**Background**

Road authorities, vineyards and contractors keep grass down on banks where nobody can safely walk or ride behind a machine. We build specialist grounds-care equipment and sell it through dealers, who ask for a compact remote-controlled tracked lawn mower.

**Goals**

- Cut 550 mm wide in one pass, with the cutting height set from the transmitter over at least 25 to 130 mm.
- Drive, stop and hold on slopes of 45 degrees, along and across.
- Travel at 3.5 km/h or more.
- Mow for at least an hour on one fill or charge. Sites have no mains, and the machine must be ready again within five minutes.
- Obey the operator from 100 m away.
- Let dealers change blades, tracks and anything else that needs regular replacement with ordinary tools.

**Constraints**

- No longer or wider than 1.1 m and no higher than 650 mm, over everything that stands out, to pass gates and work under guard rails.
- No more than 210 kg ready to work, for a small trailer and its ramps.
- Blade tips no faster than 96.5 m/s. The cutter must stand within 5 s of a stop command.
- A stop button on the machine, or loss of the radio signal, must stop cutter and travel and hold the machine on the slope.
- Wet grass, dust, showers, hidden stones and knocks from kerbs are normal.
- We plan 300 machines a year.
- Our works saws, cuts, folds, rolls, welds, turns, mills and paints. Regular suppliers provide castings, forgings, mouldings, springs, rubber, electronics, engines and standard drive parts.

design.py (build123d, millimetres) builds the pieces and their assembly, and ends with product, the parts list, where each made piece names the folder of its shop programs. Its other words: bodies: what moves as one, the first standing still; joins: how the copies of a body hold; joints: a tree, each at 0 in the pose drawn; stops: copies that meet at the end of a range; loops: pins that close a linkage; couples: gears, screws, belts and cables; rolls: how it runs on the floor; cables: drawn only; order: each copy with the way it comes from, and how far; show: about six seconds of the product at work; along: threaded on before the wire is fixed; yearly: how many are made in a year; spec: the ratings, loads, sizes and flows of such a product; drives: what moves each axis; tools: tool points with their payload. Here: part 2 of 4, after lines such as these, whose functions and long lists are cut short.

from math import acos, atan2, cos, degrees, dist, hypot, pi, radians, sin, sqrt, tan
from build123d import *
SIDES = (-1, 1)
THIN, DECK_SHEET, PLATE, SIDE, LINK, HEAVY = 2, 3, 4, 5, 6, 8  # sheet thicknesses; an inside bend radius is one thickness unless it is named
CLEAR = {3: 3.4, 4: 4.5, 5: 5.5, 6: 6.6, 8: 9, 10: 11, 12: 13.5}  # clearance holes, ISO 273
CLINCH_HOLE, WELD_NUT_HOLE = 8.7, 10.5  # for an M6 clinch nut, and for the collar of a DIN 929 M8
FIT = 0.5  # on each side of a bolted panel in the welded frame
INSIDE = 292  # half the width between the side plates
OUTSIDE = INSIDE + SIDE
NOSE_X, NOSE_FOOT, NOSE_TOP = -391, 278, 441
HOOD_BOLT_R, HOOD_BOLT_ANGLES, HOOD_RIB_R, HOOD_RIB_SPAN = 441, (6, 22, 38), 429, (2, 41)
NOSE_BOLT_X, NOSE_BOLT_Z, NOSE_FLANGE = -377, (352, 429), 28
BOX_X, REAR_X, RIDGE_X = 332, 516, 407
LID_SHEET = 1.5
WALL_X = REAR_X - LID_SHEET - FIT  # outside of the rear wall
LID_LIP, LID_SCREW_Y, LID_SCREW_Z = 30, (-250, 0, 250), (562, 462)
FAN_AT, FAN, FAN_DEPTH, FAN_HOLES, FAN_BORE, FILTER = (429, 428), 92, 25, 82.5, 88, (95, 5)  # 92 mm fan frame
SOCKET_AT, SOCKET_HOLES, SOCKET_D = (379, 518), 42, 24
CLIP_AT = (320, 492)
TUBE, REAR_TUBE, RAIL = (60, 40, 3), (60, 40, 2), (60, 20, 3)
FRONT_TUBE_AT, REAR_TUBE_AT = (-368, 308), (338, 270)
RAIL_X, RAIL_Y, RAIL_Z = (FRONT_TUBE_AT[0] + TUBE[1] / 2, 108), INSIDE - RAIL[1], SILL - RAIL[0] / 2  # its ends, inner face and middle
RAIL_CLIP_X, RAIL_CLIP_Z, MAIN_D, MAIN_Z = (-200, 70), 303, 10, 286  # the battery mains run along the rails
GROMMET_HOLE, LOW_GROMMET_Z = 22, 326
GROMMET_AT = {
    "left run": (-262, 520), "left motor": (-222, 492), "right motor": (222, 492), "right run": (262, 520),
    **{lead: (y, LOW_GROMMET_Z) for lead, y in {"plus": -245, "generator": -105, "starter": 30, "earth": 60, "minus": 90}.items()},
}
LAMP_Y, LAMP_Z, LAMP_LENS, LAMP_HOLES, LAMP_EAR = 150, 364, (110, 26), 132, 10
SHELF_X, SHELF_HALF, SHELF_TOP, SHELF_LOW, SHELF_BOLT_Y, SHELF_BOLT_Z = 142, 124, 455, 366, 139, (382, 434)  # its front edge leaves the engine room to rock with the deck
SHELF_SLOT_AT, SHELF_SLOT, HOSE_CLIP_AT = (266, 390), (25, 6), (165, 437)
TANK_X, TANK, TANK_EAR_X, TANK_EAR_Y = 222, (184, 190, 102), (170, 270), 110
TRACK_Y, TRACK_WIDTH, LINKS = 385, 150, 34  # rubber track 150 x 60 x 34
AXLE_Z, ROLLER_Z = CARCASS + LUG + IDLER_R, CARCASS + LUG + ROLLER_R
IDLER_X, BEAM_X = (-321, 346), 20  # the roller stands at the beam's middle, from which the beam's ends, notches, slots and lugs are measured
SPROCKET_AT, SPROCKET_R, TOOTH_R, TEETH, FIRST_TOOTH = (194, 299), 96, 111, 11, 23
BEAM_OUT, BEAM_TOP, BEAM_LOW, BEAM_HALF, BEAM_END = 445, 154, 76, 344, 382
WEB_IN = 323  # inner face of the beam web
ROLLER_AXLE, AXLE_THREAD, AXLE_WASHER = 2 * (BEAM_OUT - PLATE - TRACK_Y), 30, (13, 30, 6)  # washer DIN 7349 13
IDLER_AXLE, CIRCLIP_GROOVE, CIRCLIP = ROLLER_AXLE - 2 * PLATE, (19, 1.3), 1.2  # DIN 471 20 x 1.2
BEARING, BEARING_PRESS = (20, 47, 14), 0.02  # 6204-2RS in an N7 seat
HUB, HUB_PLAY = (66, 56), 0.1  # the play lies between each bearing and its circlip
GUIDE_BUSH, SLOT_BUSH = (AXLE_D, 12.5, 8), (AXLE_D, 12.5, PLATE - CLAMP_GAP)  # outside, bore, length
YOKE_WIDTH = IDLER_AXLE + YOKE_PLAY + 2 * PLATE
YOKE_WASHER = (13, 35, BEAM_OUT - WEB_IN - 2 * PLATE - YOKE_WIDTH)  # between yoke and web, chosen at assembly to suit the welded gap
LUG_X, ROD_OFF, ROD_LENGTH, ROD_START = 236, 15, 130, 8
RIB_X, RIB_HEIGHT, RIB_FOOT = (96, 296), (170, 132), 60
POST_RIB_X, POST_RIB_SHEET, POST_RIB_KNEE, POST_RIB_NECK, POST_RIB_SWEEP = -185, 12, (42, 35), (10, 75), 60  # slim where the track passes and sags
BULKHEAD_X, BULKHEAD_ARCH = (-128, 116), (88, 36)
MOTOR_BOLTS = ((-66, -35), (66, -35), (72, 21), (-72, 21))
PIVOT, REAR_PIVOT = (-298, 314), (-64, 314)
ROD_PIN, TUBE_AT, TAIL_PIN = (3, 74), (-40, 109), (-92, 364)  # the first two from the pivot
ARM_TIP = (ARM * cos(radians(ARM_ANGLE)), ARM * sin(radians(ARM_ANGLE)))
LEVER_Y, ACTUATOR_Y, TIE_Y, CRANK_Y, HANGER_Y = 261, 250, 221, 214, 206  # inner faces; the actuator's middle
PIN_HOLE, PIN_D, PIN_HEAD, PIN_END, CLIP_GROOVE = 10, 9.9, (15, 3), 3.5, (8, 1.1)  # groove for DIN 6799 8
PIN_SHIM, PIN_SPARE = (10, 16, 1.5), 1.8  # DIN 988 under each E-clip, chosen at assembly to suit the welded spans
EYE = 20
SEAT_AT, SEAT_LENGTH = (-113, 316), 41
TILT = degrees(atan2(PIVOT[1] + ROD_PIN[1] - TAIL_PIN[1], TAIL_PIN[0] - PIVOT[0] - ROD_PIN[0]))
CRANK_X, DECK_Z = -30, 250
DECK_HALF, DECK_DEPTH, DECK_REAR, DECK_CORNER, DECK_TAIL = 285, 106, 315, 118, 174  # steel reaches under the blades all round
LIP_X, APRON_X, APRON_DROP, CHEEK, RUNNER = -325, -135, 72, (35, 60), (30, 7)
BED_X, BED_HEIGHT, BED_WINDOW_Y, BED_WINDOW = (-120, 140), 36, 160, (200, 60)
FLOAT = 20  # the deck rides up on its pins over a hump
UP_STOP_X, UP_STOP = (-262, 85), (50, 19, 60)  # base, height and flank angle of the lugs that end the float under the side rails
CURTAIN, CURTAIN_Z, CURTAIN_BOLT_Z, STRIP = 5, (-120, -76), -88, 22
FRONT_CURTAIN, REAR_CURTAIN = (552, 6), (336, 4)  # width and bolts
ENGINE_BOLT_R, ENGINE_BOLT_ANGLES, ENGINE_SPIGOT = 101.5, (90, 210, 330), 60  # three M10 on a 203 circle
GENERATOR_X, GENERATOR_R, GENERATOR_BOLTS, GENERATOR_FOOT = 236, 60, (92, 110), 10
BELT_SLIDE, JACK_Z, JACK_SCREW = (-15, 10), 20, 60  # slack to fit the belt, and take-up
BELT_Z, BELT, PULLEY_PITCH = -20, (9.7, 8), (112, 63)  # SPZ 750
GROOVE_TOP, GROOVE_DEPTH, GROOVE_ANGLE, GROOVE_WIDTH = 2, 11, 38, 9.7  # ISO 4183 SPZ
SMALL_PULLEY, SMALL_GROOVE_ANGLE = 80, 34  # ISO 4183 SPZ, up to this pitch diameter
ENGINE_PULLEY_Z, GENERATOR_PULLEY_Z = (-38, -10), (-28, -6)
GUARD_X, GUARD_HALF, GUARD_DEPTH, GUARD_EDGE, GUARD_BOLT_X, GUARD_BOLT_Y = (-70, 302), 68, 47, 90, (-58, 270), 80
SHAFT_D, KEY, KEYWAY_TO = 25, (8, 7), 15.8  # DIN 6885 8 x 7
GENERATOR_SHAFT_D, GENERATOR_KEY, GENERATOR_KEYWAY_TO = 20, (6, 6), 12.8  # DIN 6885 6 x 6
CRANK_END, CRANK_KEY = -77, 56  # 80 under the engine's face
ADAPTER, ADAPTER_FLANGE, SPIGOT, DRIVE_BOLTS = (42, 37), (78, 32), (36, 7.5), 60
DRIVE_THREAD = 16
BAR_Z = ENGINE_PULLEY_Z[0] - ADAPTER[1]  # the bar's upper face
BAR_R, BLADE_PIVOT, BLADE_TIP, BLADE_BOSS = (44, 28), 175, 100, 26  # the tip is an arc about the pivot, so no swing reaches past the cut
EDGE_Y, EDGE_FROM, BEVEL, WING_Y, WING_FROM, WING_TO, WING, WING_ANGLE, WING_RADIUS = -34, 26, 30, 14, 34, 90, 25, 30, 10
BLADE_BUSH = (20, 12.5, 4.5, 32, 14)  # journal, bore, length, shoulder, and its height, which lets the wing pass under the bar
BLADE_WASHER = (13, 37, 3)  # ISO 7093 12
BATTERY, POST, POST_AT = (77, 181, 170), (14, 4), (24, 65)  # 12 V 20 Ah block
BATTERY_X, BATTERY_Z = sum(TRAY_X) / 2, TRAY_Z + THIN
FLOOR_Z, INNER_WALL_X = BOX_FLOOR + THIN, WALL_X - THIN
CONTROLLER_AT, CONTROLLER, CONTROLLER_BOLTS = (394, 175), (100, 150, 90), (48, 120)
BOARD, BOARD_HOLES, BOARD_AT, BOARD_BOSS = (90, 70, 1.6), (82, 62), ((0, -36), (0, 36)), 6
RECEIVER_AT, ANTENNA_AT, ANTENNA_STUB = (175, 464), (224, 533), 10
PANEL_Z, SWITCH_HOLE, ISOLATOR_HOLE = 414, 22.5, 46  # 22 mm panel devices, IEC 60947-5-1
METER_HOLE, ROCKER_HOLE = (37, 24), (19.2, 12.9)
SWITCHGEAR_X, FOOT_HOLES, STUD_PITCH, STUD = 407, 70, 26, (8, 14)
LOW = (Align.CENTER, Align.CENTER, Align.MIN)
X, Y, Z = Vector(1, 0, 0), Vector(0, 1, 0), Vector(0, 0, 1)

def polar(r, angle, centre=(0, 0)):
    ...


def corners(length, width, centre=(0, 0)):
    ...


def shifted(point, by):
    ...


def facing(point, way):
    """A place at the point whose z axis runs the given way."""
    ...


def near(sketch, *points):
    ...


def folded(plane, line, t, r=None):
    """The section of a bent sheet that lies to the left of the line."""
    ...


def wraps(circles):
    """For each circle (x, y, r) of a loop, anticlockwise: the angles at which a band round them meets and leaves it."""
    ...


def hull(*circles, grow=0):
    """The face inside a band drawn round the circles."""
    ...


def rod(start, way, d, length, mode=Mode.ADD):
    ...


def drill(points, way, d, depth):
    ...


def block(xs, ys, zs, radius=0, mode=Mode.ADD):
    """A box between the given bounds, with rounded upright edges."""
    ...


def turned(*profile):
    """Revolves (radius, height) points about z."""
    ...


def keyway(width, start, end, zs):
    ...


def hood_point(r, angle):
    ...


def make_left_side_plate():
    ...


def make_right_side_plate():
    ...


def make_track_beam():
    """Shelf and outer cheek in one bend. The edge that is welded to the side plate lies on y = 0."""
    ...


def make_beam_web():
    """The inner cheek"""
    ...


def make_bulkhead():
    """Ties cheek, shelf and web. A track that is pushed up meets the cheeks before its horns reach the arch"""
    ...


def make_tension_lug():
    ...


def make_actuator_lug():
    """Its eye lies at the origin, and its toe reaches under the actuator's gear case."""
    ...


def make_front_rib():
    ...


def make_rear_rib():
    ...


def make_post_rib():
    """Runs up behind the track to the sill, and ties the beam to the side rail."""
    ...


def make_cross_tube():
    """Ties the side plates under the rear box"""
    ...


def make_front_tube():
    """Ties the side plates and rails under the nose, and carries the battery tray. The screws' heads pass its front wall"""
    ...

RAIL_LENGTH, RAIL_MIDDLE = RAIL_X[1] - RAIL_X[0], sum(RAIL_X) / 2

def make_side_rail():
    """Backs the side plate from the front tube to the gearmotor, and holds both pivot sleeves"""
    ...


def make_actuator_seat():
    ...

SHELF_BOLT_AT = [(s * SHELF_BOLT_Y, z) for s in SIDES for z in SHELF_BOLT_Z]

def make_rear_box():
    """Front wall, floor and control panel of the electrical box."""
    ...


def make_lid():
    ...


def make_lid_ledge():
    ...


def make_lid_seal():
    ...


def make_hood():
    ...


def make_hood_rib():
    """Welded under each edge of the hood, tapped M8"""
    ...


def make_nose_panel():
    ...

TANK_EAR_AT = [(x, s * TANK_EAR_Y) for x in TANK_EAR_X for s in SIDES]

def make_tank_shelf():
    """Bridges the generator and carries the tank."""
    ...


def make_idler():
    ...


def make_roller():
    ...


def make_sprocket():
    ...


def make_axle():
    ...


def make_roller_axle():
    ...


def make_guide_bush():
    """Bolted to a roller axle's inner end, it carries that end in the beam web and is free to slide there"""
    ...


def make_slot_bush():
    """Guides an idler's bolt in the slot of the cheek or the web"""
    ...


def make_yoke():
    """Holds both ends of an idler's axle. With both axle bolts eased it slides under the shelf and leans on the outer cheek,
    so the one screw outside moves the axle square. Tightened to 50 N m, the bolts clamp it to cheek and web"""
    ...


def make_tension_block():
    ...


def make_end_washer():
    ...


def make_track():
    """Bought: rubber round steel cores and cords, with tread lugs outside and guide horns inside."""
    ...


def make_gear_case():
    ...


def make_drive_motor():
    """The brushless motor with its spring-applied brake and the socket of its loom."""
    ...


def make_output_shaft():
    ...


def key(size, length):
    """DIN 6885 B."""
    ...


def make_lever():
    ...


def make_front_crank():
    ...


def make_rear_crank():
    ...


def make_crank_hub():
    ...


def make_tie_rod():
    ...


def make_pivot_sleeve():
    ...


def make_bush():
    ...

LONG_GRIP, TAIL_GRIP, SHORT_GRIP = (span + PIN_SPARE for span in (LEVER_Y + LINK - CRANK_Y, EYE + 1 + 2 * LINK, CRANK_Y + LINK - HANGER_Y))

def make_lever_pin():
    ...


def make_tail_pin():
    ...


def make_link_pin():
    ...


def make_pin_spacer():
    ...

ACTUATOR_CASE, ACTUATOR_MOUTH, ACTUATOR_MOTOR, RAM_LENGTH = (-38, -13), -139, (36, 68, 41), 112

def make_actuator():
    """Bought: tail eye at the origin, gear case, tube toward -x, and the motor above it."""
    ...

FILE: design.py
def make_actuator_rod():
    with BuildPart() as part:
        rod((-EYE / 2, 0, 0), X, EYE, RAM_LENGTH + EYE / 2)
        chamfer(part.edges().sort_by(Axis.X)[0], 1.5)
        drill([(0, -EYE, 0)], Y, PIN_HOLE + 0.1, 2 * EYE)
    return part.part


# ---------------------------------------------------------------- deck and cutter

ENGINE_BOLT_AT = [polar(ENGINE_BOLT_R, a) for a in ENGINE_BOLT_ANGLES]
GUARD_BOLT_AT = [(x, s * GUARD_BOLT_Y) for x in GUARD_BOLT_X for s in SIDES]
GENERATOR_BOLT_AT = corners(*GENERATOR_BOLTS)
DECK_OUTLINE = [(LIP_X, -DECK_HALF), (DECK_CORNER, -DECK_HALF), (DECK_REAR, -DECK_TAIL), (DECK_REAR, DECK_TAIL), (DECK_CORNER, DECK_HALF), (LIP_X, DECK_HALF)]


def curtain_bolts(width, count):
    return [(k + 0.5) * width / count - width / 2 for k in range(count)]


def make_deck():
    """The top with its sloping apron and front lip, welded all round into the skirt."""
    t, root = DECK_SHEET, APRON_X + 20
    with BuildPart() as part:
        with BuildSketch() as top:
            Polygon((root - 10, -DECK_HALF), *DECK_OUTLINE[1:-1], (root - 10, DECK_HALF), align=None)
            offset(amount=-t, kind=Kind.INTERSECTION)
            fillet(near(top, *DECK_OUTLINE[1:-1]), t)
        extrude(amount=-t)
        extrude(folded(Plane.XZ, [(root, 0), (APRON_X, 0), (LIP_X, -APRON_DROP), (LIP_X, -DECK_DEPTH)], t), DECK_HALF - t, both=True)
        with BuildSketch():
            Circle(ENGINE_SPIGOT / 2 + 0.25)
            with Locations(*ENGINE_BOLT_AT):
                Circle(CLEAR[10] / 2)
            with Locations(*GUARD_BOLT_AT):
                Circle(CLINCH_HOLE / 2)
            with Locations((GENERATOR_X + sum(BELT_SLIDE) / 2, 0)):
                SlotCenterToCenter(BELT_SLIDE[1] - BELT_SLIDE[0], 36)
                with Locations(*GENERATOR_BOLT_AT):
                    SlotCenterToCenter(BELT_SLIDE[1] - BELT_SLIDE[0] + 4, CLEAR[8])
        extrude(amount=-t, mode=Mode.SUBTRACT)
        drill([(LIP_X, y, CURTAIN_BOLT_Z) for y in curtain_bolts(*FRONT_CURTAIN)], X, CLEAR[6], t)
    return part.part


def make_deck_skirt():
    """One strip round the sides and the rear, with no seam. Its two runners meet the ground before the blade bolts do,
    and its four lugs meet the side rails before the apron reaches the battery tray."""
    t, (ramp, drop), end = DECK_SHEET, RUNNER, DECK_CORNER - 20
    with BuildPart() as part:
        extrude(folded(Plane.XY, DECK_OUTLINE, t), -DECK_DEPTH)
        with BuildSketch(Plane.XZ):
            Polygon((LIP_X, -CHEEK[1]), (LIP_X + CHEEK[0], 0), (LIP_X, 0), align=None)
        extrude(amount=DECK_HALF, both=True, mode=Mode.SUBTRACT)
        for y in (DECK_HALF - t, -DECK_HALF):
            with BuildSketch(Plane.XZ.offset(y)):
                Polygon((LIP_X, -DECK_DEPTH), (LIP_X + ramp, -DECK_DEPTH - drop), (end - ramp, -DECK_DEPTH - drop), (end, -DECK_DEPTH), align=None)
            extrude(amount=t)
            with BuildSketch(Plane.XZ.offset(y)) as lugs:
                with Locations(*[(x, 0) for x in UP_STOP_X]):
                    Trapezoid(*UP_STOP, align=(Align.CENTER, Align.MIN))
                fillet(lugs.vertices().group_by(Axis.Y)[-1], t)
            extrude(amount=t)
        drill([(DECK_REAR, y, CURTAIN_BOLT_Z) for y in curtain_bolts(*REAR_CURTAIN)], -X, CLEAR[6], t)
    return part.part


def make_engine_bed():
    """A channel that doubles the deck under the engine and spans from hanger to hanger. Its rear leg takes the jack screw."""
    t, (front, rear) = DECK_SHEET, BED_X
    with BuildPart() as part:
        extrude(folded(Plane.XZ, [(front, BED_HEIGHT), (front, 0), (rear, 0), (rear, BED_HEIGHT)], t), HANGER_Y, both=True)
        with BuildSketch():
            Circle(ENGINE_SPIGOT / 2 + 0.25)
            with Locations(*ENGINE_BOLT_AT):
                Circle(CLEAR[10] / 2)
            with Locations(*GUARD_BOLT_AT[:2]):
                Circle(8)
            with Locations(*[((front + rear) / 2, s * BED_WINDOW_Y) for s in SIDES]):
                SlotOverall(*BED_WINDOW)
        extrude(amount=t, mode=Mode.SUBTRACT)
        drill([(rear, 0, JACK_Z)], -X, CLEAR[10], t)
    return part.part


HANGER_PINS = [(at[0] + ARM_TIP[0] - CRANK_X, at[1] + ARM_TIP[1] - DECK_Z) for at in (PIVOT, REAR_PIVOT)]


def make_deck_hanger():
    """A rib along each end of the engine bed, with two slotted ears and two drains."""
    (front, high), (rear, _) = HANGER_PINS
    nose, ear, root = BED_X[0] - 5, 14, 22
    with BuildPart() as part:
        with BuildSketch() as plan:
            Polygon((nose, 0), (rear + root, 0), (rear + ear, high), (rear - ear, high), (rear - root, BED_HEIGHT), (front + root, BED_HEIGHT),
                    (front + ear, high), (front - ear, high), (nose, BED_HEIGHT), align=None)
            fillet(near(plan, (rear - root, BED_HEIGHT), (front + root, BED_HEIGHT)), 12)
            with Locations(*HANGER_PINS):
                Circle(ear)
                with Locations((0, -FLOAT / 2)):
                    SlotCenterToCenter(FLOAT, PIN_HOLE + 0.2, rotation=90, mode=Mode.SUBTRACT)
            with Locations((BED_X[0] + 40, 0), (BED_X[1] - 40, 0)):
                Circle(10, mode=Mode.SUBTRACT)
        extrude(amount=LINK)
    return part.part


def curtain(width, bolts):
    """Rubber, hanging below the steel; its bolts lie on y = 0."""
    with BuildPart() as part:
        with BuildSketch():
            with Locations((0, sum(CURTAIN_Z) / 2 - CURTAIN_BOLT_Z)):
                RectangleRounded(width, CURTAIN_Z[1] - CURTAIN_Z[0], 3)
            with Locations(*[(x, 0) for x in curtain_bolts(width, bolts)]):
                Circle(CLEAR[6] / 2, mode=Mode.SUBTRACT)
        extrude(amount=CURTAIN)
    return part.part


def clamp_strip(width, bolts):
    with BuildPart() as part:
        with BuildSketch():
            RectangleRounded(width, STRIP, 3)
            with Locations(*[(x, 0) for x in curtain_bolts(width, bolts)]):
                Circle(CLEAR[6] / 2, mode=Mode.SUBTRACT)
        extrude(amount=DECK_SHEET)
    return part.part


def make_front_curtain():
    return curtain(*FRONT_CURTAIN)


def make_rear_curtain():
    return curtain(*REAR_CURTAIN)


def make_front_strip():
    return clamp_strip(*FRONT_CURTAIN)


def make_rear_strip():
    return clamp_strip(*REAR_CURTAIN)


def make_belt_guard():
    top = -DECK_SHEET - THIN
    with BuildPart() as part:
        line = [(-GUARD_EDGE, top), (-GUARD_HALF, top), (-GUARD_HALF, -GUARD_DEPTH), (GUARD_HALF, -GUARD_DEPTH), (GUARD_HALF, top), (GUARD_EDGE, top)]
        extrude(folded(Plane.YZ.offset(GUARD_X[0]), line, THIN), GUARD_X[1] - GUARD_X[0])
        for x, s in zip(GUARD_X, SIDES):
            end = [(x - s * THIN, -GUARD_DEPTH), (x + 2 * s * THIN, -GUARD_DEPTH), (x + 2 * s * THIN, top)]
            extrude(folded(Plane.XZ, end[::s], THIN), GUARD_HALF - 2 * THIN - 0.5, both=True)
        drill([(*p, top) for p in GUARD_BOLT_AT], Z, CLEAR[6], THIN)
        drill([(0, 0, -GUARD_DEPTH)], Z, ADAPTER_FLANGE[0] + 4, THIN)  # it comes off over the adapter
    return part.part


def groove_profile(pitch):
    """The V groove from its lower to its upper lip."""
    rim, mouth = pitch / 2 + GROOVE_TOP, GROOVE_WIDTH / 2
    angle = SMALL_GROOVE_ANGLE if pitch <= SMALL_PULLEY else GROOVE_ANGLE
    floor = mouth - GROOVE_DEPTH * tan(radians(angle / 2))
    return [(rim, BELT_Z - mouth), (rim - GROOVE_DEPTH, BELT_Z - floor), (rim - GROOVE_DEPTH, BELT_Z + floor), (rim, BELT_Z + mouth)]


PULLEY_FACE, PULLEY_HUB = (BELT_Z - 8, BELT_Z + 8), 44


def pulley(pitch, bore, zs, key_size, keyway_to):
    (low, high), rim = zs, pitch / 2 + GROOVE_TOP
    with BuildPart() as part:
        rod((0, 0, low), Z, PULLEY_HUB, high - low)
        turned((0, PULLEY_FACE[0]), (rim, PULLEY_FACE[0]), *groove_profile(pitch), (rim, PULLEY_FACE[1]), (0, PULLEY_FACE[1]))
        for z, way in ((low, -Z), (high, Z)):
            with Locations(facing((0, 0, z), way)):
                CounterSinkHole(bore / 2, bore / 2 + 0.5, high - low, 90)
        keyway(key_size[0], 0, keyway_to, zs)
    return part.part


def make_engine_pulley():
    return pulley(PULLEY_PITCH[0], SHAFT_D, ENGINE_PULLEY_Z, KEY, KEYWAY_TO)


def make_generator_pulley():
    return pulley(PULLEY_PITCH[1], GENERATOR_SHAFT_D, GENERATOR_PULLEY_Z, GENERATOR_KEY, GENERATOR_KEYWAY_TO)


def make_belt():
    wheels = ((0, 0, PULLEY_PITCH[0] / 2), (GENERATOR_X, 0, PULLEY_PITCH[1] / 2))
    narrow = BELT[0] / 2 - BELT[1] * tan(radians(GROOVE_ANGLE / 2))
    start = polar(wheels[0][2], wraps(wheels)[0][1])
    out = Vector(start).normalized()
    with BuildPart() as part:
        with BuildSketch(Plane(start, x_dir=out, z_dir=out.cross(Z))):
            Polygon((GROOVE_TOP, -BELT[0] / 2), (GROOVE_TOP, BELT[0] / 2), (GROOVE_TOP - BELT[1], narrow), (GROOVE_TOP - BELT[1], -narrow), align=None)
        sweep(path=hull(*wheels).wire())
    return part.part


def adapter_profile():
    """From the spigot that centres the bar up to the pulley; the bar's face is z = 0."""
    spigot, flange, shank = SPIGOT[0] / 2 - 0.05, ADAPTER_FLANGE[0] / 2, ADAPTER[0] / 2
    return [(spigot - 0.5, -SPIGOT[1]), (spigot, 0.5 - SPIGOT[1]), (spigot, 0), (flange - 0.5, 0), (flange, 0.5), (flange, ADAPTER_FLANGE[1]),
            (shank + 2, ADAPTER_FLANGE[1]), (shank, ADAPTER_FLANGE[1] + 2), (shank, ADAPTER[1] - 0.5), (shank - 0.5, ADAPTER[1])]


def make_blade_adapter():
    with BuildPart() as part:
        turned((SHAFT_D / 2, -SPIGOT[1]), *adapter_profile(), (SHAFT_D / 2 + 0.5, ADAPTER[1]), (SHAFT_D / 2, ADAPTER[1] - 0.5))
        keyway(KEY[0], 0, KEYWAY_TO, (-SPIGOT[1], ADAPTER[1]))
        drill([(0, s * DRIVE_BOLTS / 2, 0) for s in SIDES], Z, 8, DRIVE_THREAD)
        drill([(0, s * DRIVE_BOLTS / 2, 0) for s in SIDES], Z, 6.8, DRIVE_THREAD + 5)
    return part.part


def make_blade_bar():
    with BuildPart() as part:
        with BuildSketch():
            add(hull((-BLADE_PIVOT, 0, BAR_R[1]), (0, 0, BAR_R[0])))
            mirror(about=Plane.YZ)
            Circle(SPIGOT[0] / 2 + 0.1, mode=Mode.SUBTRACT)
            with GridLocations(2 * BLADE_PIVOT, 0, 2, 1):
                Circle(BLADE_BUSH[1] / 2, mode=Mode.SUBTRACT)
            with GridLocations(0, DRIVE_BOLTS, 1, 2):
                Circle(CLEAR[8] / 2, mode=Mode.SUBTRACT)
        extrude(amount=HEAVY)
    return part.part


def blade_blank():
    """The swinging blade as bent, with its wing raised behind the edge."""
    knee = WING_Y + (WING_RADIUS + PLATE) * tan(radians(WING_ANGLE / 2))
    with BuildPart() as part:
        with BuildSketch() as plan:
            Circle(BLADE_BOSS)
            Polygon((0, -BLADE_BOSS), (EDGE_FROM - 8, -BLADE_BOSS), (EDGE_FROM, EDGE_Y), (BLADE_TIP + 5, EDGE_Y), (BLADE_TIP + 5, WING_Y - 2), (WING_FROM - 6, WING_Y - 2),
                    polar(BLADE_BOSS, 45), align=None)
            Circle(BLADE_TIP, mode=Mode.INTERSECT)
            Circle(BLADE_BUSH[0] / 2 + 0.2, mode=Mode.SUBTRACT)
        extrude(amount=PLATE)
        extrude(folded(Plane.YZ.offset(WING_FROM), [(WING_Y - 3, 0), (knee, 0), polar(WING, WING_ANGLE, (knee, 0))], PLATE, WING_RADIUS), WING_TO - WING_FROM)
    return part.part


def make_blade():
    with BuildPart() as part:
        add(blade_blank())
        with BuildSketch(Plane.YZ):
            Polygon((EDGE_Y, 0), (EDGE_Y + PLATE / tan(radians(BEVEL)), PLATE), (EDGE_Y, PLATE), align=None)
        extrude(amount=BLADE_TIP, mode=Mode.SUBTRACT)
    return part.part


def blade_bush_profile():
    journal, _, length, flange, lip = BLADE_BUSH
    return [(flange / 2 - 0.5, -lip), (flange / 2, 0.5 - lip), (flange / 2, 0), (journal / 2, 0), (journal / 2, length - 0.3), (journal / 2 - 0.3, length)]


def make_blade_bush():
    with BuildPart() as part:
        turned((BLADE_BUSH[1] / 2, -BLADE_BUSH[4]), *blade_bush_profile(), (BLADE_BUSH[1] / 2, BLADE_BUSH[2]))
    return part.part


# The engine is bought; it stands on z = 0 with its cylinder toward -x.
COWL = ((140, 126, 60, -130), (156, 136, 72, -134), (200, 136, 70, -138), (222, 131, 60, -138), (236, 120, 48, -130))  # height, radius, nose radius, nose centre
GRILLE = ((104, 236), (96, 254), (72, 265), (0, 265))  # radius, height
FILLER_AT, HANDLE_AT, STACK_AT, STACK_TOP = (124, -138), (112, 62), (60, 185), 262
STARTER_STUD, EARTH_STUD, RUN_PLUG, FUEL_SPIGOT = (113, 84, 70), (108, 24, 90), (107, -30, 112), (-8, -160, 110)  # their tips
PUMP_AT, PUMP = (-40, -146, FUEL_SPIGOT[2]), (46, 20)  # on the back of the air filter box


def make_engine():
    """Sump, crankcase, finned cylinder, rocker cover, carburettor, starter and the flywheel brake's solenoid."""
    with BuildPart() as part:
        turned((0, -DECK_SHEET), (ENGINE_SPIGOT / 2, -DECK_SHEET), (ENGINE_SPIGOT / 2, 0), (80, 0), (90, 14), (90, 46),
            (94, 46), (94, 56), (86, 56), (82, 120), (100, COWL[0][0]), (0, COWL[0][0]))
        with BuildSketch():
            for at in ENGINE_BOLT_AT:
                add(hull((0, 0, 40), (*at, 13)))
        extrude(amount=20)
        block((-160, -70), (-34, 34), (52, 124), 6)
        for x in range(-158, -90, 10):
            block((x, x + 3), (-50, 50), (40, 134))
        block((-184, -160), (-46, 46), (44, 132), 6)
        block((-204, -184), (-36, 36), (52, 124), 9)
        rod((-150, -105, 86), Y, 34, 215)  # inlet with the carburettor, and the exhaust port
        rod((-150, -76, 44), Z, 40, 40)
        rod((70, 84, 50), Z, 62, COWL[0][0] - 50)  # starter
        for stud in (STARTER_STUD, EARTH_STUD):
            rod(stud, -X, STUD[0], 30)
        rod((PUMP_AT[0] + PUMP[1] / 2, PUMP_AT[1] + PUMP[0] / 2, PUMP_AT[2]), Y, 7, 55)  # pulse pipe from the crankcase to the fuel pump
        rod((RUN_PLUG[0] - 15, RUN_PLUG[1], 96), Z, 30, COWL[0][0] - 96)
        drill([(*p, 0) for p in ENGINE_BOLT_AT], Z, 10, 20)
        drill([(0, 0, -DECK_SHEET)], Z, 32.1, 130)
    return part.part


def egg_loft(rows):
    with BuildPart() as part:
        for z, radius, nose, centre in rows:
            with BuildSketch(Plane.XY.offset(z)):
                add(hull((0, 0, radius), (centre, 0, nose)))
        loft()
    return part.part


def make_engine_cowl():
    """Fan cowl, air filter box, recoil handle and oil filler."""
    with BuildPart() as part:
        add(egg_loft(COWL))
        block((-190, -40), (-180, -105), (46, 150), 20)
        block((-150, -50), (-150, -70), (141, 162), 14)
        block((60, 150), (-160, -70), (146, 205), 22)
        rod((*HANDLE_AT, 210), Z, 12, 66)
        with BuildSketch(Plane.YZ.offset(HANDLE_AT[0])), Locations((HANDLE_AT[1], 283)):
            SlotOverall(56, 18)
        extrude(amount=7, both=True)
        rod((*FILLER_AT, 200), Z, 42, 50)
        with BuildSketch(Plane.XY.offset(246)):
            with Locations(FILLER_AT):
                Circle(30)
                with PolarLocations(33, 10):
                    Circle(5, mode=Mode.SUBTRACT)
        extrude(amount=28)
    return part.part


def make_fuel_pump():
    """A diaphragm that the crankcase's pulses work. It feeds the carburettor, which lies above the tank when the nose points uphill"""
    with BuildPart() as part:
        rod(PUMP_AT, X, *PUMP)
        fillet(part.edges().sort_by(Axis.X)[-1], 3)
        rod(FUEL_SPIGOT, -X, 7, PUMP[1])
    return part.part


def make_engine_grille():
    with BuildPart() as part:
        turned((0, GRILLE[0][1]), *GRILLE)
        for z, nose in ((GRILLE[0][1], (-128, 0, 38)), (GRILLE[1][1], (-108, 0, 24))):
            with BuildSketch(Plane.XY.offset(z)):
                add(hull((-60, 0, nose[2] + 22), nose))
        loft(ruled=True)
        with BuildSketch(Plane.XY.offset(GRILLE[0][1] + 4)):
            with Locations(*[p for p in HexLocations(7.5, 15, 13).local_locations if 46 < p.position.length < 96 and p.position.X > -40]):
                RegularPolygon(6, 6)
        extrude(amount=40, mode=Mode.SUBTRACT)
    return part.part


def make_muffler():
    """In its slotted heat shield. The stack ends in a spark arrester, and blows up through the roof opening."""
    with BuildPart() as part:
        block((-170, -30), (110, 182), (36, 134), 16)
        with Locations((-100, 182, 85)), GridLocations(14, 0, 7, 1):
            Box(6, 4, 66, mode=Mode.SUBTRACT)
        with BuildLine() as pipe:
            FilletPolyline((-45, 146, 100), (*STACK_AT, 100), (*STACK_AT, STACK_TOP - 40), radius=36)
        with BuildSketch(Plane(pipe.line @ 0, z_dir=pipe.line % 0)):
            Circle(12)
        sweep()
        rod((*STACK_AT, STACK_TOP), -Z, 32, 50)
        drill([(*STACK_AT, STACK_TOP)], -Z, 26, 12)
    return part.part


def make_crankshaft():
    with BuildPart() as part:
        turned((0, CRANK_END), (SHAFT_D / 2 - 1, CRANK_END), (SHAFT_D / 2, CRANK_END + 1),
            (SHAFT_D / 2, ENGINE_PULLEY_Z[1]), (16, ENGINE_PULLEY_Z[1]), (16, 129.9), (0, 129.9))
        keyway(KEY[0], SHAFT_D / 2 - 4, SHAFT_D, (CRANK_END + 5, CRANK_END + 5 + CRANK_KEY))
        drill([(0, 0, CRANK_END)], Z, 10, 38)
    return part.part


GENERATOR_STUDS = [(0, s * 20, 122) for s in SIDES]


def make_generator():
    """Bought, on a foot flange, with its rectifier and regulator under the end cap."""
    r = GENERATOR_R
    with BuildPart() as part:
        with BuildSketch():
            RectangleRounded(GENERATOR_BOLTS[0] + 24, GENERATOR_BOLTS[1] + 24, 12)
        extrude(amount=GENERATOR_FOOT)
        turned((0, 0), (r, 0), (r, 30), (r - 4, 30), (r - 4, 90), (r, 90), (r, 108), (r - 14, 122), (0, 122))
        with Locations((0, 0, 30)), PolarLocations(r - 3.5, 20):
            Box(6, 4, 60, align=LOW)
        for stud in GENERATOR_STUDS:
            rod(stud, Z, *STUD)
        drill([(*p, 0) for p in GENERATOR_BOLT_AT], Z, CLEAR[8], GENERATOR_FOOT)
        drill([(0, 0, 0)], Z, 26.1, 100)
    return part.part


def make_generator_shaft():
    (low, high), r = GENERATOR_PULLEY_Z, GENERATOR_SHAFT_D / 2
    with BuildPart() as part:
        turned((0, low + 1), (r - 0.5, low + 1), (r, low + 1.5), (r, high), (13, high), (13, 99.9), (0, 99.9))
        keyway(GENERATOR_KEY[0], r - 3.5, r, (low + 3, low + 21))
        drill([(0, 0, low)], Z, 10, 24)
    return part.part


TANK_CAP_AT, TANK_OUTLET, COUPLING = (8, 56), (-10, -TANK[1] / 2, 10), 26  # the coupling's length; it starts 1 off the tank's wall


def make_fuel_tank():
    length, width, height = TANK
    with BuildPart() as part:
        block((-length / 2, length / 2), (-width / 2, width / 2), (0, height), 24)
        fillet(part.faces().sort_by(Axis.Z)[-1].edges(), 14)
        for x in TANK_EAR_X:
            block((x - TANK_X - 14, x - TANK_X + 14), (-TANK_EAR_Y - 10, TANK_EAR_Y + 10), (0, 6), 6)
        rod((*TANK_CAP_AT, height), Z, 36, 16)
        rod(TANK_OUTLET, -Y, 9, 12)
        drill([(x - TANK_X, y, 0) for x, y in TANK_EAR_AT], Z, CLEAR[6], 6)
    return part.part


def make_tank_cap():
    with BuildPart() as part:
        with BuildSketch():
            Circle(24)
            with PolarLocations(26, 8):
                Circle(4, mode=Mode.SUBTRACT)
        extrude(amount=20)
        drill([(0, 0, 0)], Z, 36, 14)
    return part.part


def make_fuel_coupling():
    """Snaps on the tank's outlet. Both halves shut when it is pulled off"""
    with BuildPart() as part:
        turned((0, 0), (9, 0), (9, 12), (7.5, 13.5), (7.5, COUPLING - 4), (4, COUPLING), (0, COUPLING))
        drill([(0, 0, 0)], Z, 9, 11)
    return part.part


def make_tank_screw():
    """Turned by hand, so that the tank can be swapped for a full one"""
    with BuildPart() as part:
        with BuildSketch():
            Circle(10)
            with PolarLocations(11, 8):
                Circle(2, mode=Mode.SUBTRACT)
        extrude(amount=14)
        shank(6, 16)
    return part.part


# ---------------------------------------------------------------- electrics; all but the board are bought

def make_relay_board():
    """Two changeover relays worked by one radio channel"""
    with BuildPart() as part:
        with BuildSketch():
            RectangleRounded(*BOARD[:2], 2)
            with GridLocations(*BOARD_HOLES, 2, 2):
                Circle(1.6, mode=Mode.SUBTRACT)
        extrude(amount=BOARD[2])
    return part.part


POSTS = [(POST_AT[0], s * POST_AT[1], BATTERY[2] + POST[1]) for s in SIDES]
FUSE_PITCH, FUSE_BLADE = BATTERY[1] - 2 * POST_AT[1], 1


def make_battery():
    length, width, height = BATTERY
    with BuildPart() as part:
        block((-length / 2, length / 2), (-width / 2, width / 2), (0, height), 3)
        chamfer([edge for face in part.faces().filter_by(Axis.Z) for edge in face.edges()], 2)
        for post in POSTS:
            rod(post, -Z, *POST)
        drill(POSTS, -Z, 6, 12)
    return part.part


def make_main_fuse():
    """Bolted from battery to battery as their series link."""
    with BuildPart() as part:
        block((-8, 8), (-FUSE_PITCH / 2 - 8, FUSE_PITCH / 2 + 8), (0, FUSE_BLADE), 3)
        block((-9.5, 9.5), (-14.5, 14.5), (-3, 6), 2)
        drill([(0, s * FUSE_PITCH / 2, 0) for s in SIDES], Z, CLEAR[6], FUSE_BLADE)
    return part.part


def make_terminal_bolt():
    with BuildPart() as part:
        turned((0, 0), (POST[0] / 2, 0), (POST[0] / 2, 5), (POST[0] / 2 - 2, 7), (0, 7))
        shank(6, 10)
    return part.part


BOARD_SCREW_AT = [p for centre in BOARD_AT for p in corners(*BOARD_HOLES, centre)]
CONTROLLER_SOCKETS = {"left motor": (-45, 66), "boards": (0, 66), "right motor": (45, 66), "auxiliary": (-45, 24), "radio": (0, 24), "fan": (45, 24)}
CONTROLLER_STUDS = {"plus": (0, 70), "minus": (-19, LOW_GROMMET_Z - FLOOR_Z)}


def make_controller():
    """Two brushless bridges in a finned case, with keyed sockets on its rear face and bosses for the relay boards."""
    length, width, height = CONTROLLER
    with BuildPart() as part:
        block((-length / 2, length / 2), (-width / 2, width / 2), (0, height), 5)
        with Locations((0, width / 2, height / 2)), GridLocations(9, 0, 6, 1):
            Box(5, 16, height, mode=Mode.SUBTRACT)
        for at in BOARD_SCREW_AT:
            rod((*at, height), Z, 6, BOARD_BOSS)
        for y, z in CONTROLLER_SOCKETS.values():
            block((length / 2, length / 2 + 8), (y - 12, y + 12), (z - 10, z + 10))
            block((length / 2, length / 2 + 8), (y - 3, y + 3), (z + 10, z + 12))
        for x, z in CONTROLLER_STUDS.values():
            rod((x, -width / 2, z), -Y, *STUD)
        drill([(*p, height + BOARD_BOSS) for p in BOARD_SCREW_AT], -Z, 3, 10)
        drill([(*p, 0) for p in corners(*CONTROLLER_BOLTS)], Z, 5, 14)
    return part.part


def make_receiver():
    with BuildPart() as part:
        block((-11, 11), (-13, 13), (0, 14), 2)
        block((-4, 4), (-10, 10), (14, 18))
    return part.part


def make_fan():
    with BuildPart() as part:
        with BuildSketch():
            RectangleRounded(FAN, FAN, 5)
            Circle(FAN_BORE / 2, mode=Mode.SUBTRACT)
            with GridLocations(FAN_HOLES, FAN_HOLES, 2, 2):
                Circle(CLEAR[4] / 2, mode=Mode.SUBTRACT)
        extrude(amount=FAN_DEPTH)
        Cylinder(17, FAN_DEPTH, align=LOW)
        with PolarLocations(0, 2, 45, 180):
            Box(FAN, 4, 3, align=LOW)
        with Locations((0, 0, 14)), PolarLocations(28, 7):
            Box(28, 22, 1.2, rotation=(40, 0, 0))
    return part.part


def make_fan_filter():
    size, depth = FILTER
    with BuildPart() as part:
        with BuildSketch():
            RectangleRounded(size, size, 4)
            with GridLocations(FAN_HOLES, FAN_HOLES, 2, 2):
                Circle(CLEAR[4] / 2, mode=Mode.SUBTRACT)
        extrude(amount=depth)
        with BuildSketch(Plane.XY.offset(depth)):
            with GridLocations(38, 7.5, 2, 10):
                Rectangle(35, 4.5)
        extrude(amount=-3, mode=Mode.SUBTRACT)
    return part.part


def make_charge_socket():
    with BuildPart() as part:
        with BuildSketch():
            add(hull((-SOCKET_HOLES / 2, 0, 6), (0, 0, 16)))
            mirror(about=Plane.YZ)
            with GridLocations(SOCKET_HOLES, 0, 2, 1):
                Circle(CLEAR[4] / 2, mode=Mode.SUBTRACT)
        extrude(amount=3)
        turned((0, -20), (SOCKET_D / 2 - 0.3, -20), (SOCKET_D / 2 - 0.3, 3), (14, 3), (14, 7), (12, 9), (0, 9))
    return part.part


def make_lamp():
    """Sits behind the nose panel with its lens in the opening."""
    with BuildPart() as part:
        block((-LAMP_HOLES / 2 - 8, LAMP_HOLES / 2 + 8), (-17, 17), (-LAMP_EAR, 0), 6)
        block((-LAMP_LENS[0] / 2, LAMP_LENS[0] / 2), (-LAMP_LENS[1] / 2, LAMP_LENS[1] / 2), (-22, THIN + 1), 6)
        drill([(s * LAMP_HOLES / 2, 0, -LAMP_EAR) for s in SIDES], Z, CLEAR[5], LAMP_EAR)
    return part.part


BARREL = ((11, 0), (11, -16), (9.5, -16), (9.5, -44), (0, -44))  # M22 x 1.5 behind the panel, then the contacts


def make_stop_button():
    with BuildPart() as part:
        turned(*BARREL, (0, 32), (12, 31), (19, 27), (20, 20), (12, 18), (12, 12), (15, 11), (15, 2), (30, 1.5), (30, 0))
    return part.part


def make_key_switch():
    with BuildPart() as part:
        turned(*BARREL, (0, 10), (13, 10), (15, 7), (15, 0))
        block((-11, 11), (-1.5, 1.5), (10, 32), 1)
    return part.part


ISOLATOR_BODY, ISOLATOR_STUDS = (60, 44), 30


def make_isolator():
    """Screwed behind the panel, z = 0, with its knob through it."""
    size, depth = ISOLATOR_BODY
    with BuildPart() as part:
        add(footed(size, size, depth, 10, [s * ISOLATOR_STUDS / 2 for s in SIDES]))
        turned((0, 0), (0, -12), (ISOLATOR_HOLE / 2 - 3, -12), (ISOLATOR_HOLE / 2 - 0.5, -8), (ISOLATOR_HOLE / 2 - 0.5, 0))
        block((-20, 20), (-5, 5), (-28, -12), 4)
    return part.part


def make_antenna():
    """A puck on the outside of the steel box."""
    with BuildPart() as part:
        turned((11, 0), (11, -ANTENNA_STUB), (0, -ANTENNA_STUB), (0, 14), (10, 14), (15, 9), (15, 0))
    return part.part


def make_hour_meter():
    length, height = METER_HOLE
    with BuildPart() as part:
        block((-length / 2 - 4, length / 2 + 4), (-height / 2 - 4, height / 2 + 4), (0, 3), 3)
        block((-length / 2 + 0.2, length / 2 - 0.2), (-height / 2 + 0.2, height / 2 - 0.2), (-34, 0))
        block((-14, 14), (-6, 6), (2, 3), mode=Mode.SUBTRACT)
        with BuildSketch(Plane.XZ):
            for s in SIDES:
                Polygon((s * (length / 2 - 1), -THIN), (s * (length / 2 + 0.5), -THIN), (s * (length / 2 - 1), -12), align=None)
        extrude(amount=4, both=True)
    return part.part


def make_rocker():
    with BuildPart() as part:
        block((-10.5, 10.5), (-7.5, 7.5), (0, 2))
        block((-9.5, 9.5), (-6.35, 6.35), (-11, 0))
        block((-3.9, 3.9), (-2.4, 2.4), (-17.1, -11))
        with BuildSketch(Plane.XZ):
            Polygon((-8.3, 2), (8.3, 2), (8.3, 5.1), (-8.3, 3.1), align=None)
        extrude(amount=5, both=True)
    return part.part


def footed(width, height, depth, radius, studs=(-STUD_PITCH / 2, STUD_PITCH / 2)):
    """Switchgear on a foot with two tapped holes, and its studs on its face."""
    with BuildPart() as part:
        block((-FOOT_HOLES / 2 - 8, FOOT_HOLES / 2 + 8), (-10, 10), (0, 8), 4)
        block((-width / 2, width / 2), (-height / 2, height / 2), (0, depth), radius)
        for x in studs:
            rod((x, 0, depth), Z, *STUD)
        drill([(s * FOOT_HOLES / 2, 0, 0) for s in SIDES], Z, 5, 8)
    return part.part


def make_solenoid():
    return footed(42, 40, 48, 19)


def make_contactor():
    return footed(52, 42, 48, 5)


def make_fuse_holder():
    return footed(54, 28, 48, 4)


def make_fuse_box():
    return footed(54, 36, 22, 4, (-STUD_PITCH / 2, 0, STUD_PITCH / 2))


def make_grommet():
    r = GROMMET_HOLE / 2
    with BuildPart() as part:
        turned((r - 3, -3), (r + 2, -3), (r + 3, 0), (r, 0), (r, THIN), (r + 1.5, THIN), (r - 0.5, THIN + 3), (r - 3, THIN + 3))
    return part.part


CLIP_UP, CLIP_OFF = GROMMET_AT["right run"][1] - CLIP_AT[1], INSIDE - GROMMET_AT["right run"][0]


def make_cable_clip():
    """A stand-off clip on a wall's face, z = 0."""
    with BuildPart() as part:
        extrude(folded(Plane.XZ, [(-8, 0), (CLIP_UP + 1, 0), (CLIP_UP + 1, CLIP_OFF - 8.5)], 2), 6, both=True)
        with Locations(facing((CLIP_UP, 0, CLIP_OFF), Y)):
            Cylinder(9.5, 12)
            Hole(7.5)
        drill([(0, 0, 0)], Z, CLEAR[6], 2)
    return part.part


RAIL_CLIP_OFF, RAIL_CLIP_TAB = MAIN_D / 2 + 1.5, 1.5


def make_rail_clip():
    drop = MAIN_Z - RAIL_CLIP_Z
    with BuildPart() as part:
        block((drop, 6), (-6, 6), (0, RAIL_CLIP_TAB))
        with Locations(facing((drop, 0, RAIL_CLIP_OFF), Y)):
            Cylinder(RAIL_CLIP_OFF - 0.2, 12)
            Hole(MAIN_D / 2 + 0.1)
        drill([(0, 0, 0)], Z, CLEAR[5], RAIL_CLIP_TAB)
    return part.part


# ---------------------------------------------------------------- fasteners

HEXAGON = {4: (7, 2.8, 3.2, 5), 5: (8, 3.5, 4.7, 6.2), 6: (10, 4, 5.2, 7), 8: (13, 5.3, 6.8, 9.2), 10: (16, 6.4, 8.4, 11.4),
    12: (18, 7.5, 10.8, 14.4), 22: (28, 0, 6, 0)}  # across flats, head, nut, lock nut
WELD_NUT = (14, 6.5)
WASHER = {8: (8.4, 16, 1.6), 10: (10.5, 20, 2), 12: (13, 24, 2.5)}


def hexagon(flats, height):
    edge, r = flats * 0.062, flats / 2
    with BuildPart() as part:
        turned((0, 0), (r, 0), (r / cos(pi / 6) + 0.01, edge), (r / cos(pi / 6) + 0.01, height - edge), (r, height), (0, height))
        with BuildSketch():
            RegularPolygon(r + 0.001, 6, major_radius=False)
        extrude(amount=height, mode=Mode.INTERSECT)
    return part.part


def shank(d, length):
    tip = min(0.6, 0.12 * d)
    turned((0, -length), (d / 2 - tip, -length), (d / 2, tip - length), (d / 2, 0), (0, 0))


def bolt(d, length):
    with BuildPart() as part:
        add(hexagon(*HEXAGON[d][:2]))
        shank(d, length)
    return part.part


def screw(d, length, head, height, socket):
    """Button or pan head."""
    with BuildPart() as part:
        Cylinder(head / 2, height, align=LOW)
        fillet(part.edges().sort_by(Axis.Z)[-1], height * 0.8)
        shank(d, length)
        with BuildSketch(Plane.XY.offset(height)):
            if socket:
                RegularPolygon(socket / 2, 6, major_radius=False)
            else:
                Rectangle(d, d / 4)
                Rectangle(d / 4, d)
        extrude(amount=-height * 0.6, mode=Mode.SUBTRACT)
    return part.part


def nut(d, lock=False):
    flats, _, height, locked = HEXAGON[d]
    with BuildPart() as part:
        add(hexagon(flats, height))
        if lock:
            turned((0, height), (flats * 0.47, height), (flats * 0.4, locked), (0, locked))
        Hole(d / 2)
    return part.part


def plain_ring(bore, outside, height):
    with BuildPart() as part:
        Cylinder(outside / 2, height, align=LOW)
        Hole(bore / 2)
    return part.part


def make_clinch_nut():
    with BuildPart() as part:
        turned((3, -0.9), (CLINCH_HOLE / 2, -0.9), (CLINCH_HOLE / 2, 0), (5.5, 0), (5.5, 4), (3, 4))
    return part.part

def make_weld_nut():
    """DIN 929 M8, with the collar that centres it in the sheet."""
    with BuildPart() as part:
        add(hexagon(*WELD_NUT))
        rod((0, 0, 0), -Z, WELD_NUT_HOLE - 0.1, 0.9)
        Hole(4)
    return part.part


def make_carriage_bolt():
    """ISO 8678 M8 x 30; its square neck keeps it from turning in the slot."""
    with BuildPart() as part:
        Cylinder(9, 4.4, align=LOW)
        fillet(part.edges().sort_by(Axis.Z)[-1], 4)
        block((-4.2, 4.2), (-4.2, 4.2), (-2.8, 0), 1)
        shank(8, 30)
    return part.part


def make_circlip():
    bore = CIRCLIP_GROOVE[0] / 2
    with BuildPart() as part:
        with BuildSketch():
            Circle(bore + 2.4)
            with Locations(*[(bore + 2, s * 3) for s in SIDES]):
                Circle(2.2)
                Circle(1, mode=Mode.SUBTRACT)
            Circle(bore, mode=Mode.SUBTRACT)
            with Locations((bore, 0)):
                Rectangle(10, 2, mode=Mode.SUBTRACT)
        extrude(amount=CIRCLIP)
    return part.part


def make_e_clip():
    with BuildPart() as part:
        add(plain_ring(CLIP_GROOVE[0], 16, 1))
        block((0, 8), (-3.3, 3.3), (0, 1), mode=Mode.SUBTRACT)
    return part.part


def make_adjusting_screw():
    with BuildPart() as part:
        shank(10, ROD_LENGTH)
    return part.part


# ---------------------------------------------------------------- places

def upright(x, y, z, thickness=0):
    """For a piece drawn in x and z with its thickness along y, lying from y outward."""
    return Pos(x, y + thickness * (y > 0), z) * Rot(90, 0, 0)


def across(at, y, side, way=1):
    """At x, z and y from the middle on that side, pointing outward (1) or inward (-1)."""
    return facing((at[0], side * y, at[1]), Y * side * way)


def xyz(at, y):
    return [at[0], y, at[1]]


DECK = Pos(CRANK_X, 0, DECK_Z)
BED = DECK * Pos(0, 0, DECK_SHEET)
WHEELS = [(s, at) for s in SIDES for at in ((IDLER_X[0], AXLE_Z), (IDLER_X[1], AXLE_Z), (BEAM_X, ROLLER_Z))]
IDLERS = [(s, x, 1 if x < 0 else -1) for s in SIDES for x in IDLER_X]  # side, place, the way to the beam's middle
PIVOTS = [(s, at) for at in (PIVOT, REAR_PIVOT) for s in SIDES]
FRONT_PIN, REAR_PIN = shifted(PIVOT, ROD_PIN), shifted(REAR_PIVOT, ROD_PIN)
HOOD_BOLTS = [(s, hood_point(HOOD_BOLT_R, a)) for s in SIDES for a in HOOD_BOLT_ANGLES]
NOSE_BOLTS = [(s, (NOSE_BOLT_X, z)) for s in SIDES for z in NOSE_BOLT_Z]
GEAR_BOLTS = [(s, shifted(SPROCKET_AT, p)) for s in SIDES for p in MOTOR_BOLTS]
FAN_SCREWS = [(s, p) for s in SIDES for p in corners(FAN_HOLES, FAN_HOLES, FAN_AT)]
SOCKET_SCREWS = [shifted(SOCKET_AT, (s * SOCKET_HOLES / 2, 0)) for s in SIDES]
CURTAIN_BOLTS = [(x, y, way) for x, size, way in ((LIP_X, FRONT_CURTAIN, -1), (DECK_REAR, REAR_CURTAIN, 1)) for y in curtain_bolts(*size)]
LID_SCREWS = [(x, y, z, way) for x, z, way in zip((BOX_X, WALL_X), LID_SCREW_Z, SIDES) for y in LID_SCREW_Y]
CONTROLLER_TOP = FLOOR_Z + CONTROLLER[2]
BLADE_Z = BAR_Z - HEAVY - BLADE_BUSH[4] - BLADE_BUSH[2]
ROD_Y, YOKE_Y = BEAM_OUT + ROD_OFF, BEAM_OUT - PLATE - YOKE_WIDTH / 2
POST_X, POST_Y, POST_Z = BATTERY_X + POST_AT[0], BATTERY[1] / 2 + POST_AT[1], BATTERY_Z + POSTS[0][2]  # the two outer posts
RAIL_CLIPS = [(s, (x, RAIL_CLIP_Z)) for s in SIDES for x in RAIL_CLIP_X]
LAMP_SCREW_Y = [s * LAMP_Y + k * LAMP_HOLES / 2 for s in SIDES for k in SIDES]

if __name__ == "__main__":
    drive = [across(SPROCKET_AT, INSIDE, s) * Rot(0, 0, 90 + 90 * s) for s in SIDES]  # z outward, y up
    shaft = [across(SPROCKET_AT, INSIDE, s) for s in SIDES]
    slider = [Plane((x, s * BEAM_OUT, AXLE_Z), x_dir=X * way, z_dir=Y * s).location for s, x, way in IDLERS]
    ram = [Pos(TAIL_PIN[0], s * ACTUATOR_Y, TAIL_PIN[1]) * Rot(0, TILT, 0) for s in SIDES]
    pins = [across(FRONT_PIN, LEVER_Y + LINK, s, -1) for s in SIDES]
    tails = [across(TAIL_PIN, ACTUATOR_Y - EYE / 2 - 0.5 - LINK, s) for s in SIDES]
    links = [across(shifted(at, ARM_TIP), HANGER_Y, s) for s, at in PIVOTS] + [across(REAR_PIN, TIE_Y + LINK, s, -1) for s in SIDES]
    grooves = [p * Pos(0, 0, grip) for places, grip in ((pins, LONG_GRIP), (tails, TAIL_GRIP), (links, SHORT_GRIP)) for p in places]
    seats = [across(at, TRACK_Y + half * (HUB[1] / 2 - BEARING[2]), s, half) for s, at in WHEELS for half in SIDES]
    guides = [across((BEAM_X, ROLLER_Z), TRACK_Y - ROLLER_AXLE / 2, s, -1) for s in SIDES]
    webs = [across((x, AXLE_Z), WEB_IN, s, -1) for s, x, _ in IDLERS]
    clip_seats = [*[Plane((CLIP_AT[0], s * INSIDE, CLIP_AT[1]), x_dir=Z, z_dir=-Y * s).location for s in SIDES],
                  Plane(xyz(HOSE_CLIP_AT, -SHELF_HALF), x_dir=Z, z_dir=-Y).location]
    terminals = [Pos(POST_X, s * y, POST_Z + z) for s in SIDES for y, z in ((POST_Y, 0), (FUSE_PITCH / 2, FUSE_BLADE))]
    blades = [DECK * Rot(0, 0, turn) * Pos(BLADE_PIVOT, 0, BLADE_Z) for turn in (0, 180)]
    front, rear = (DECK * Plane((x, 0, CURTAIN_BOLT_Z), x_dir=Y * way, z_dir=X * way).location for x, way in ((LIP_X, -1), (DECK_REAR, 1)))
    generator = DECK * Pos(GENERATOR_X, 0, 0)
    washers = {d: plain_ring(*size) for d, size in WASHER.items()}
    locks = {d: nut(d, lock=True) for d in (4, 5, 6, 8, 12)}
    beam, web, tension_lug = make_track_beam(), make_beam_web(), make_tension_lug()
    actuator_lug, front_rib, rear_rib = make_actuator_lug(), make_front_rib(), make_rear_rib()
    rail, seat, hood_rib, track = make_side_rail(), make_actuator_seat(), make_hood_rib(), make_track()
    idler, roller, sprocket = make_idler(), make_roller(), make_sprocket()
    idler_axle, roller_axle, circlip, yoke, guide_bush = make_axle(), make_roller_axle(), make_circlip(), make_yoke(), make_guide_bush()
    tension_block, adjuster, end_washer, blade_washer = make_tension_block(), make_adjusting_screw(), make_end_washer(), plain_ring(*BLADE_WASHER)
    inner_ring, outer_ring, axle_washer = plain_ring(BEARING[0], 28.6, BEARING[2]), plain_ring(28.7, *BEARING[1:]), plain_ring(*AXLE_WASHER)
    gear_case, motor, output, sprocket_key = make_gear_case(), make_drive_motor(), make_output_shaft(), key(KEY, 40)
    lever, front_crank, rear_crank, hub = make_lever(), make_front_crank(), make_rear_crank(), make_crank_hub()
    tie_rod, sleeve, bush, pin_shim = make_tie_rod(), make_pivot_sleeve(), make_bush(), plain_ring(*PIN_SHIM)
    lever_pin, tail_pin, link_pin, pin_spacer, e_clip = make_lever_pin(), make_tail_pin(), make_link_pin(), make_pin_spacer(), make_e_clip()
    actuator, actuator_rod, hanger, blade, blade_bush = make_actuator(), make_actuator_rod(), make_deck_hanger(), make_blade(), make_blade_bush()
    battery, board, fan, fan_filter = make_battery(), make_relay_board(), make_fan(), make_fan_filter()
    lamp, grommet, clinch_nut, cable_clip = make_lamp(), make_grommet(), make_clinch_nut(), make_cable_clip()
    rail_clip, terminal_bolt, carriage_bolt, fuse_holder = make_rail_clip(), make_terminal_bolt(), make_carriage_bolt(), make_fuse_holder()
    bolts = {size: bolt(*size) for size in ((5, 12), (6, 10), (6, 12), (6, 16), (6, 20), (8, 16), (8, 20),
        (10, 25), (10, 40), (10, JACK_SCREW), (12, 25), (12, 30), (12, 50), (12, 110))}
    button, lamp_screw, lid_screw = screw(5, 10, 9.5, 2.75, 3), screw(5, 20, 9.5, 2.75, 3), screw(6, 10, 10.5, 3.3, 4)
    fan_screw, socket_screw, board_screw = screw(4, 45, 8, 3.1, 0), screw(4, 16, 8, 3.1, 0), screw(3, 8, 5.6, 2.4, 0)
    bulkhead, post_rib, ledge, lid_seal, tray_screw = make_bulkhead(), make_post_rib(), make_lid_ledge(), make_lid_seal(), screw(8, 16, 14, 4.4, 5)
    plain_nut, weld_nut, panel_nut, slot_bush, yoke_washer = nut(10), make_weld_nut(), nut(22), make_slot_bush(), plain_ring(*YOKE_WASHER)

    assembly = Compound(children=[
        Pos(0, -INSIDE, 0) * make_left_side_plate(),  # Left side plate-1
        Pos(0, INSIDE, 0) * make_right_side_plate(),  # Right side plate-1
        Location() * make_rear_box(),  # Rear box-1
        upright(*xyz(REAR_TUBE_AT, 0)) * Rot(0, 0, 90) * make_cross_tube(),  # Cross tube-1
        upright(*xyz(FRONT_TUBE_AT, 0)) * Rot(0, 0, 90) * make_front_tube(),  # Front tube-1
        *[Plane((RAIL_MIDDLE, s * (RAIL_Y + RAIL[1] / 2), RAIL_Z), x_dir=Z, z_dir=X).location * rail for s in SIDES],  # Side rail
        *[Pos(BEAM_X, s * OUTSIDE, 0) * Rot(0, 0, 90 + 90 * s) * beam for s in SIDES],  # Track beam
        *[upright(BEAM_X, s * WEB_IN, 0, PLATE) * web for s in SIDES],  # Beam web
        *[Plane((BEAM_X - way * LUG_X, s * BEAM_OUT, AXLE_Z), x_dir=-Z * s, z_dir=X).offset(-LINK / 2).location * tension_lug for s, x, way in IDLERS],  # Tension lug
        *[facing((x - PLATE / 2, s * (WEB_IN + BEAM_OUT) / 2, BEAM_LOW), X) * bulkhead for s in SIDES for x in BULKHEAD_X],  # Bulkhead
        *[Plane((POST_RIB_X, s * OUTSIDE, BEAM_TOP), x_dir=Y * s, z_dir=X * s).offset(-POST_RIB_SHEET / 2).location * post_rib for s in SIDES],  # Post rib
        *[upright(0, s * (INSIDE - LINK), 0, LINK) * ledge for s in SIDES],  # Lid ledge
        *[Plane((RIB_X[0], s * OUTSIDE, BEAM_TOP), x_dir=Y * s, z_dir=X * s).offset(-LINK / 2).location * front_rib for s in SIDES],  # Front rib
        *[Plane((RIB_X[1], s * OUTSIDE, BEAM_TOP), x_dir=Y * s, z_dir=X * s).offset(-LINK / 2).location * rear_rib for s in SIDES],  # Rear rib
        *[upright(*xyz(SEAT_AT, s * (RAIL_Y - SEAT_LENGTH / 2))) * seat for s in SIDES],  # Actuator seat
        *[upright(TAIL_PIN[0], s * (ACTUATOR_Y + y), TAIL_PIN[1], LINK) * actuator_lug for s in SIDES for y in (-EYE / 2 - 0.5 - LINK, EYE / 2 + 0.5)],  # Actuator lug
        *[facing((x - way * THIN, y, z), -X * way) * clinch_nut for x, y, z, way in LID_SCREWS + [(BOX_X, *p, -1) for p in SHELF_BOLT_AT]],  # Clinch nut

        Location() * make_hood(),  # Hood-1
        *[upright(0, s * (INSIDE - FIT - HEAVY), 0, HEAVY) * hood_rib for s in SIDES],  # Hood rib
        *[across(at, OUTSIDE, s) * washers[8] for s, at in HOOD_BOLTS + NOSE_BOLTS],  # Cage washer
        *[across(at, OUTSIDE + WASHER[8][2], s) * bolts[8, 16] for s, at in HOOD_BOLTS],  # Hood bolt
        Location() * make_nose_panel(),  # Nose panel-1
        *[across(at, OUTSIDE + WASHER[8][2], s) * bolts[8, 20] for s, at in NOSE_BOLTS],  # Nose bolt
        *[across(at, INSIDE - FIT - THIN, s, -1) * weld_nut for s, at in NOSE_BOLTS],  # Nose nut
        *[facing((NOSE_X + THIN, s * LAMP_Y, LAMP_Z), -X) * lamp for s in SIDES],  # Lamp
        *[facing((NOSE_X, y, LAMP_Z), -X) * lamp_screw for y in LAMP_SCREW_Y],  # Lamp screw
        *[facing((NOSE_X + THIN + LAMP_EAR, y, LAMP_Z), X) * locks[5] for y in LAMP_SCREW_Y],  # Lamp nut
        *[upright(0, s * (INSIDE - LINK), 0, LINK) * lid_seal for s in SIDES],  # Lid seal
        Location() * make_lid(),  # Lid-1
        *[facing((x + way * (FIT + LID_SHEET), y, z), X * way) * lid_screw for x, y, z, way in LID_SCREWS],  # Lid screw
        Location() * make_tank_shelf(),  # Tank shelf-1
        *[facing((BOX_X - THIN, *p), -X) * bolts[6, 10] for p in SHELF_BOLT_AT],  # Shelf bolt
        Pos(TANK_X, 0, SHELF_TOP) * make_fuel_tank(),  # Fuel tank-1
        Pos(TANK_X + TANK_CAP_AT[0], TANK_CAP_AT[1], SHELF_TOP + TANK[2] + 2) * make_tank_cap(),  # Tank cap-1
        facing((TANK_X + TANK_OUTLET[0], TANK_OUTLET[1] - 1, SHELF_TOP + TANK_OUTLET[2]), -Y) * make_fuel_coupling(),  # Fuel coupling-1
        *[Pos(*p, SHELF_TOP + 6) * make_tank_screw() for p in TANK_EAR_AT],  # Tank screw
        *[facing((*p, SHELF_TOP - THIN), -Z) * clinch_nut for p in TANK_EAR_AT],  # Tank nut

        *[Pos(0, s * TRACK_Y, 0) * track for s in SIDES],  # Track
        *[upright(x, s * TRACK_Y, AXLE_Z) * idler for s, x, _ in IDLERS],  # Idler
        *[upright(BEAM_X, s * TRACK_Y, ROLLER_Z) * roller for s in SIDES],  # Roller
        *[place * inner_ring for place in seats],  # Bearing inner ring
        *[place * outer_ring for place in seats],  # Bearing outer ring
        *[across((x, AXLE_Z), TRACK_Y - IDLER_AXLE / 2, s) * idler_axle for s, x, _ in IDLERS],  # Axle
        *[across((BEAM_X, ROLLER_Z), TRACK_Y - ROLLER_AXLE / 2, s) * roller_axle for s in SIDES],  # Roller axle
        *[place * Pos(0, 0, BEARING[2] + HUB_PLAY) * circlip for place in seats],  # Circlip
        *[place * guide_bush for place in guides],  # Guide bush
        *[place * Pos(0, 0, z) * bolts[12, 30] for places, z in ((webs, AXLE_WASHER[2]), (guides, GUIDE_BUSH[2])) for place in places],  # Guide bolt
        *[across((BEAM_X, ROLLER_Z), BEAM_OUT, s) * axle_washer for s in SIDES],  # Roller washer
        *[across((BEAM_X, ROLLER_Z), BEAM_OUT + AXLE_WASHER[2], s) * bolts[12, 25] for s in SIDES],  # Roller bolt
        *[Plane((x, s * YOKE_Y, AXLE_Z), x_dir=X * way, z_dir=Z).location * yoke for s, x, way in IDLERS],  # Yoke
        *[place * Pos(0, 0, -PLATE - YOKE_WASHER[2]) * yoke_washer for place in webs],  # Yoke washer
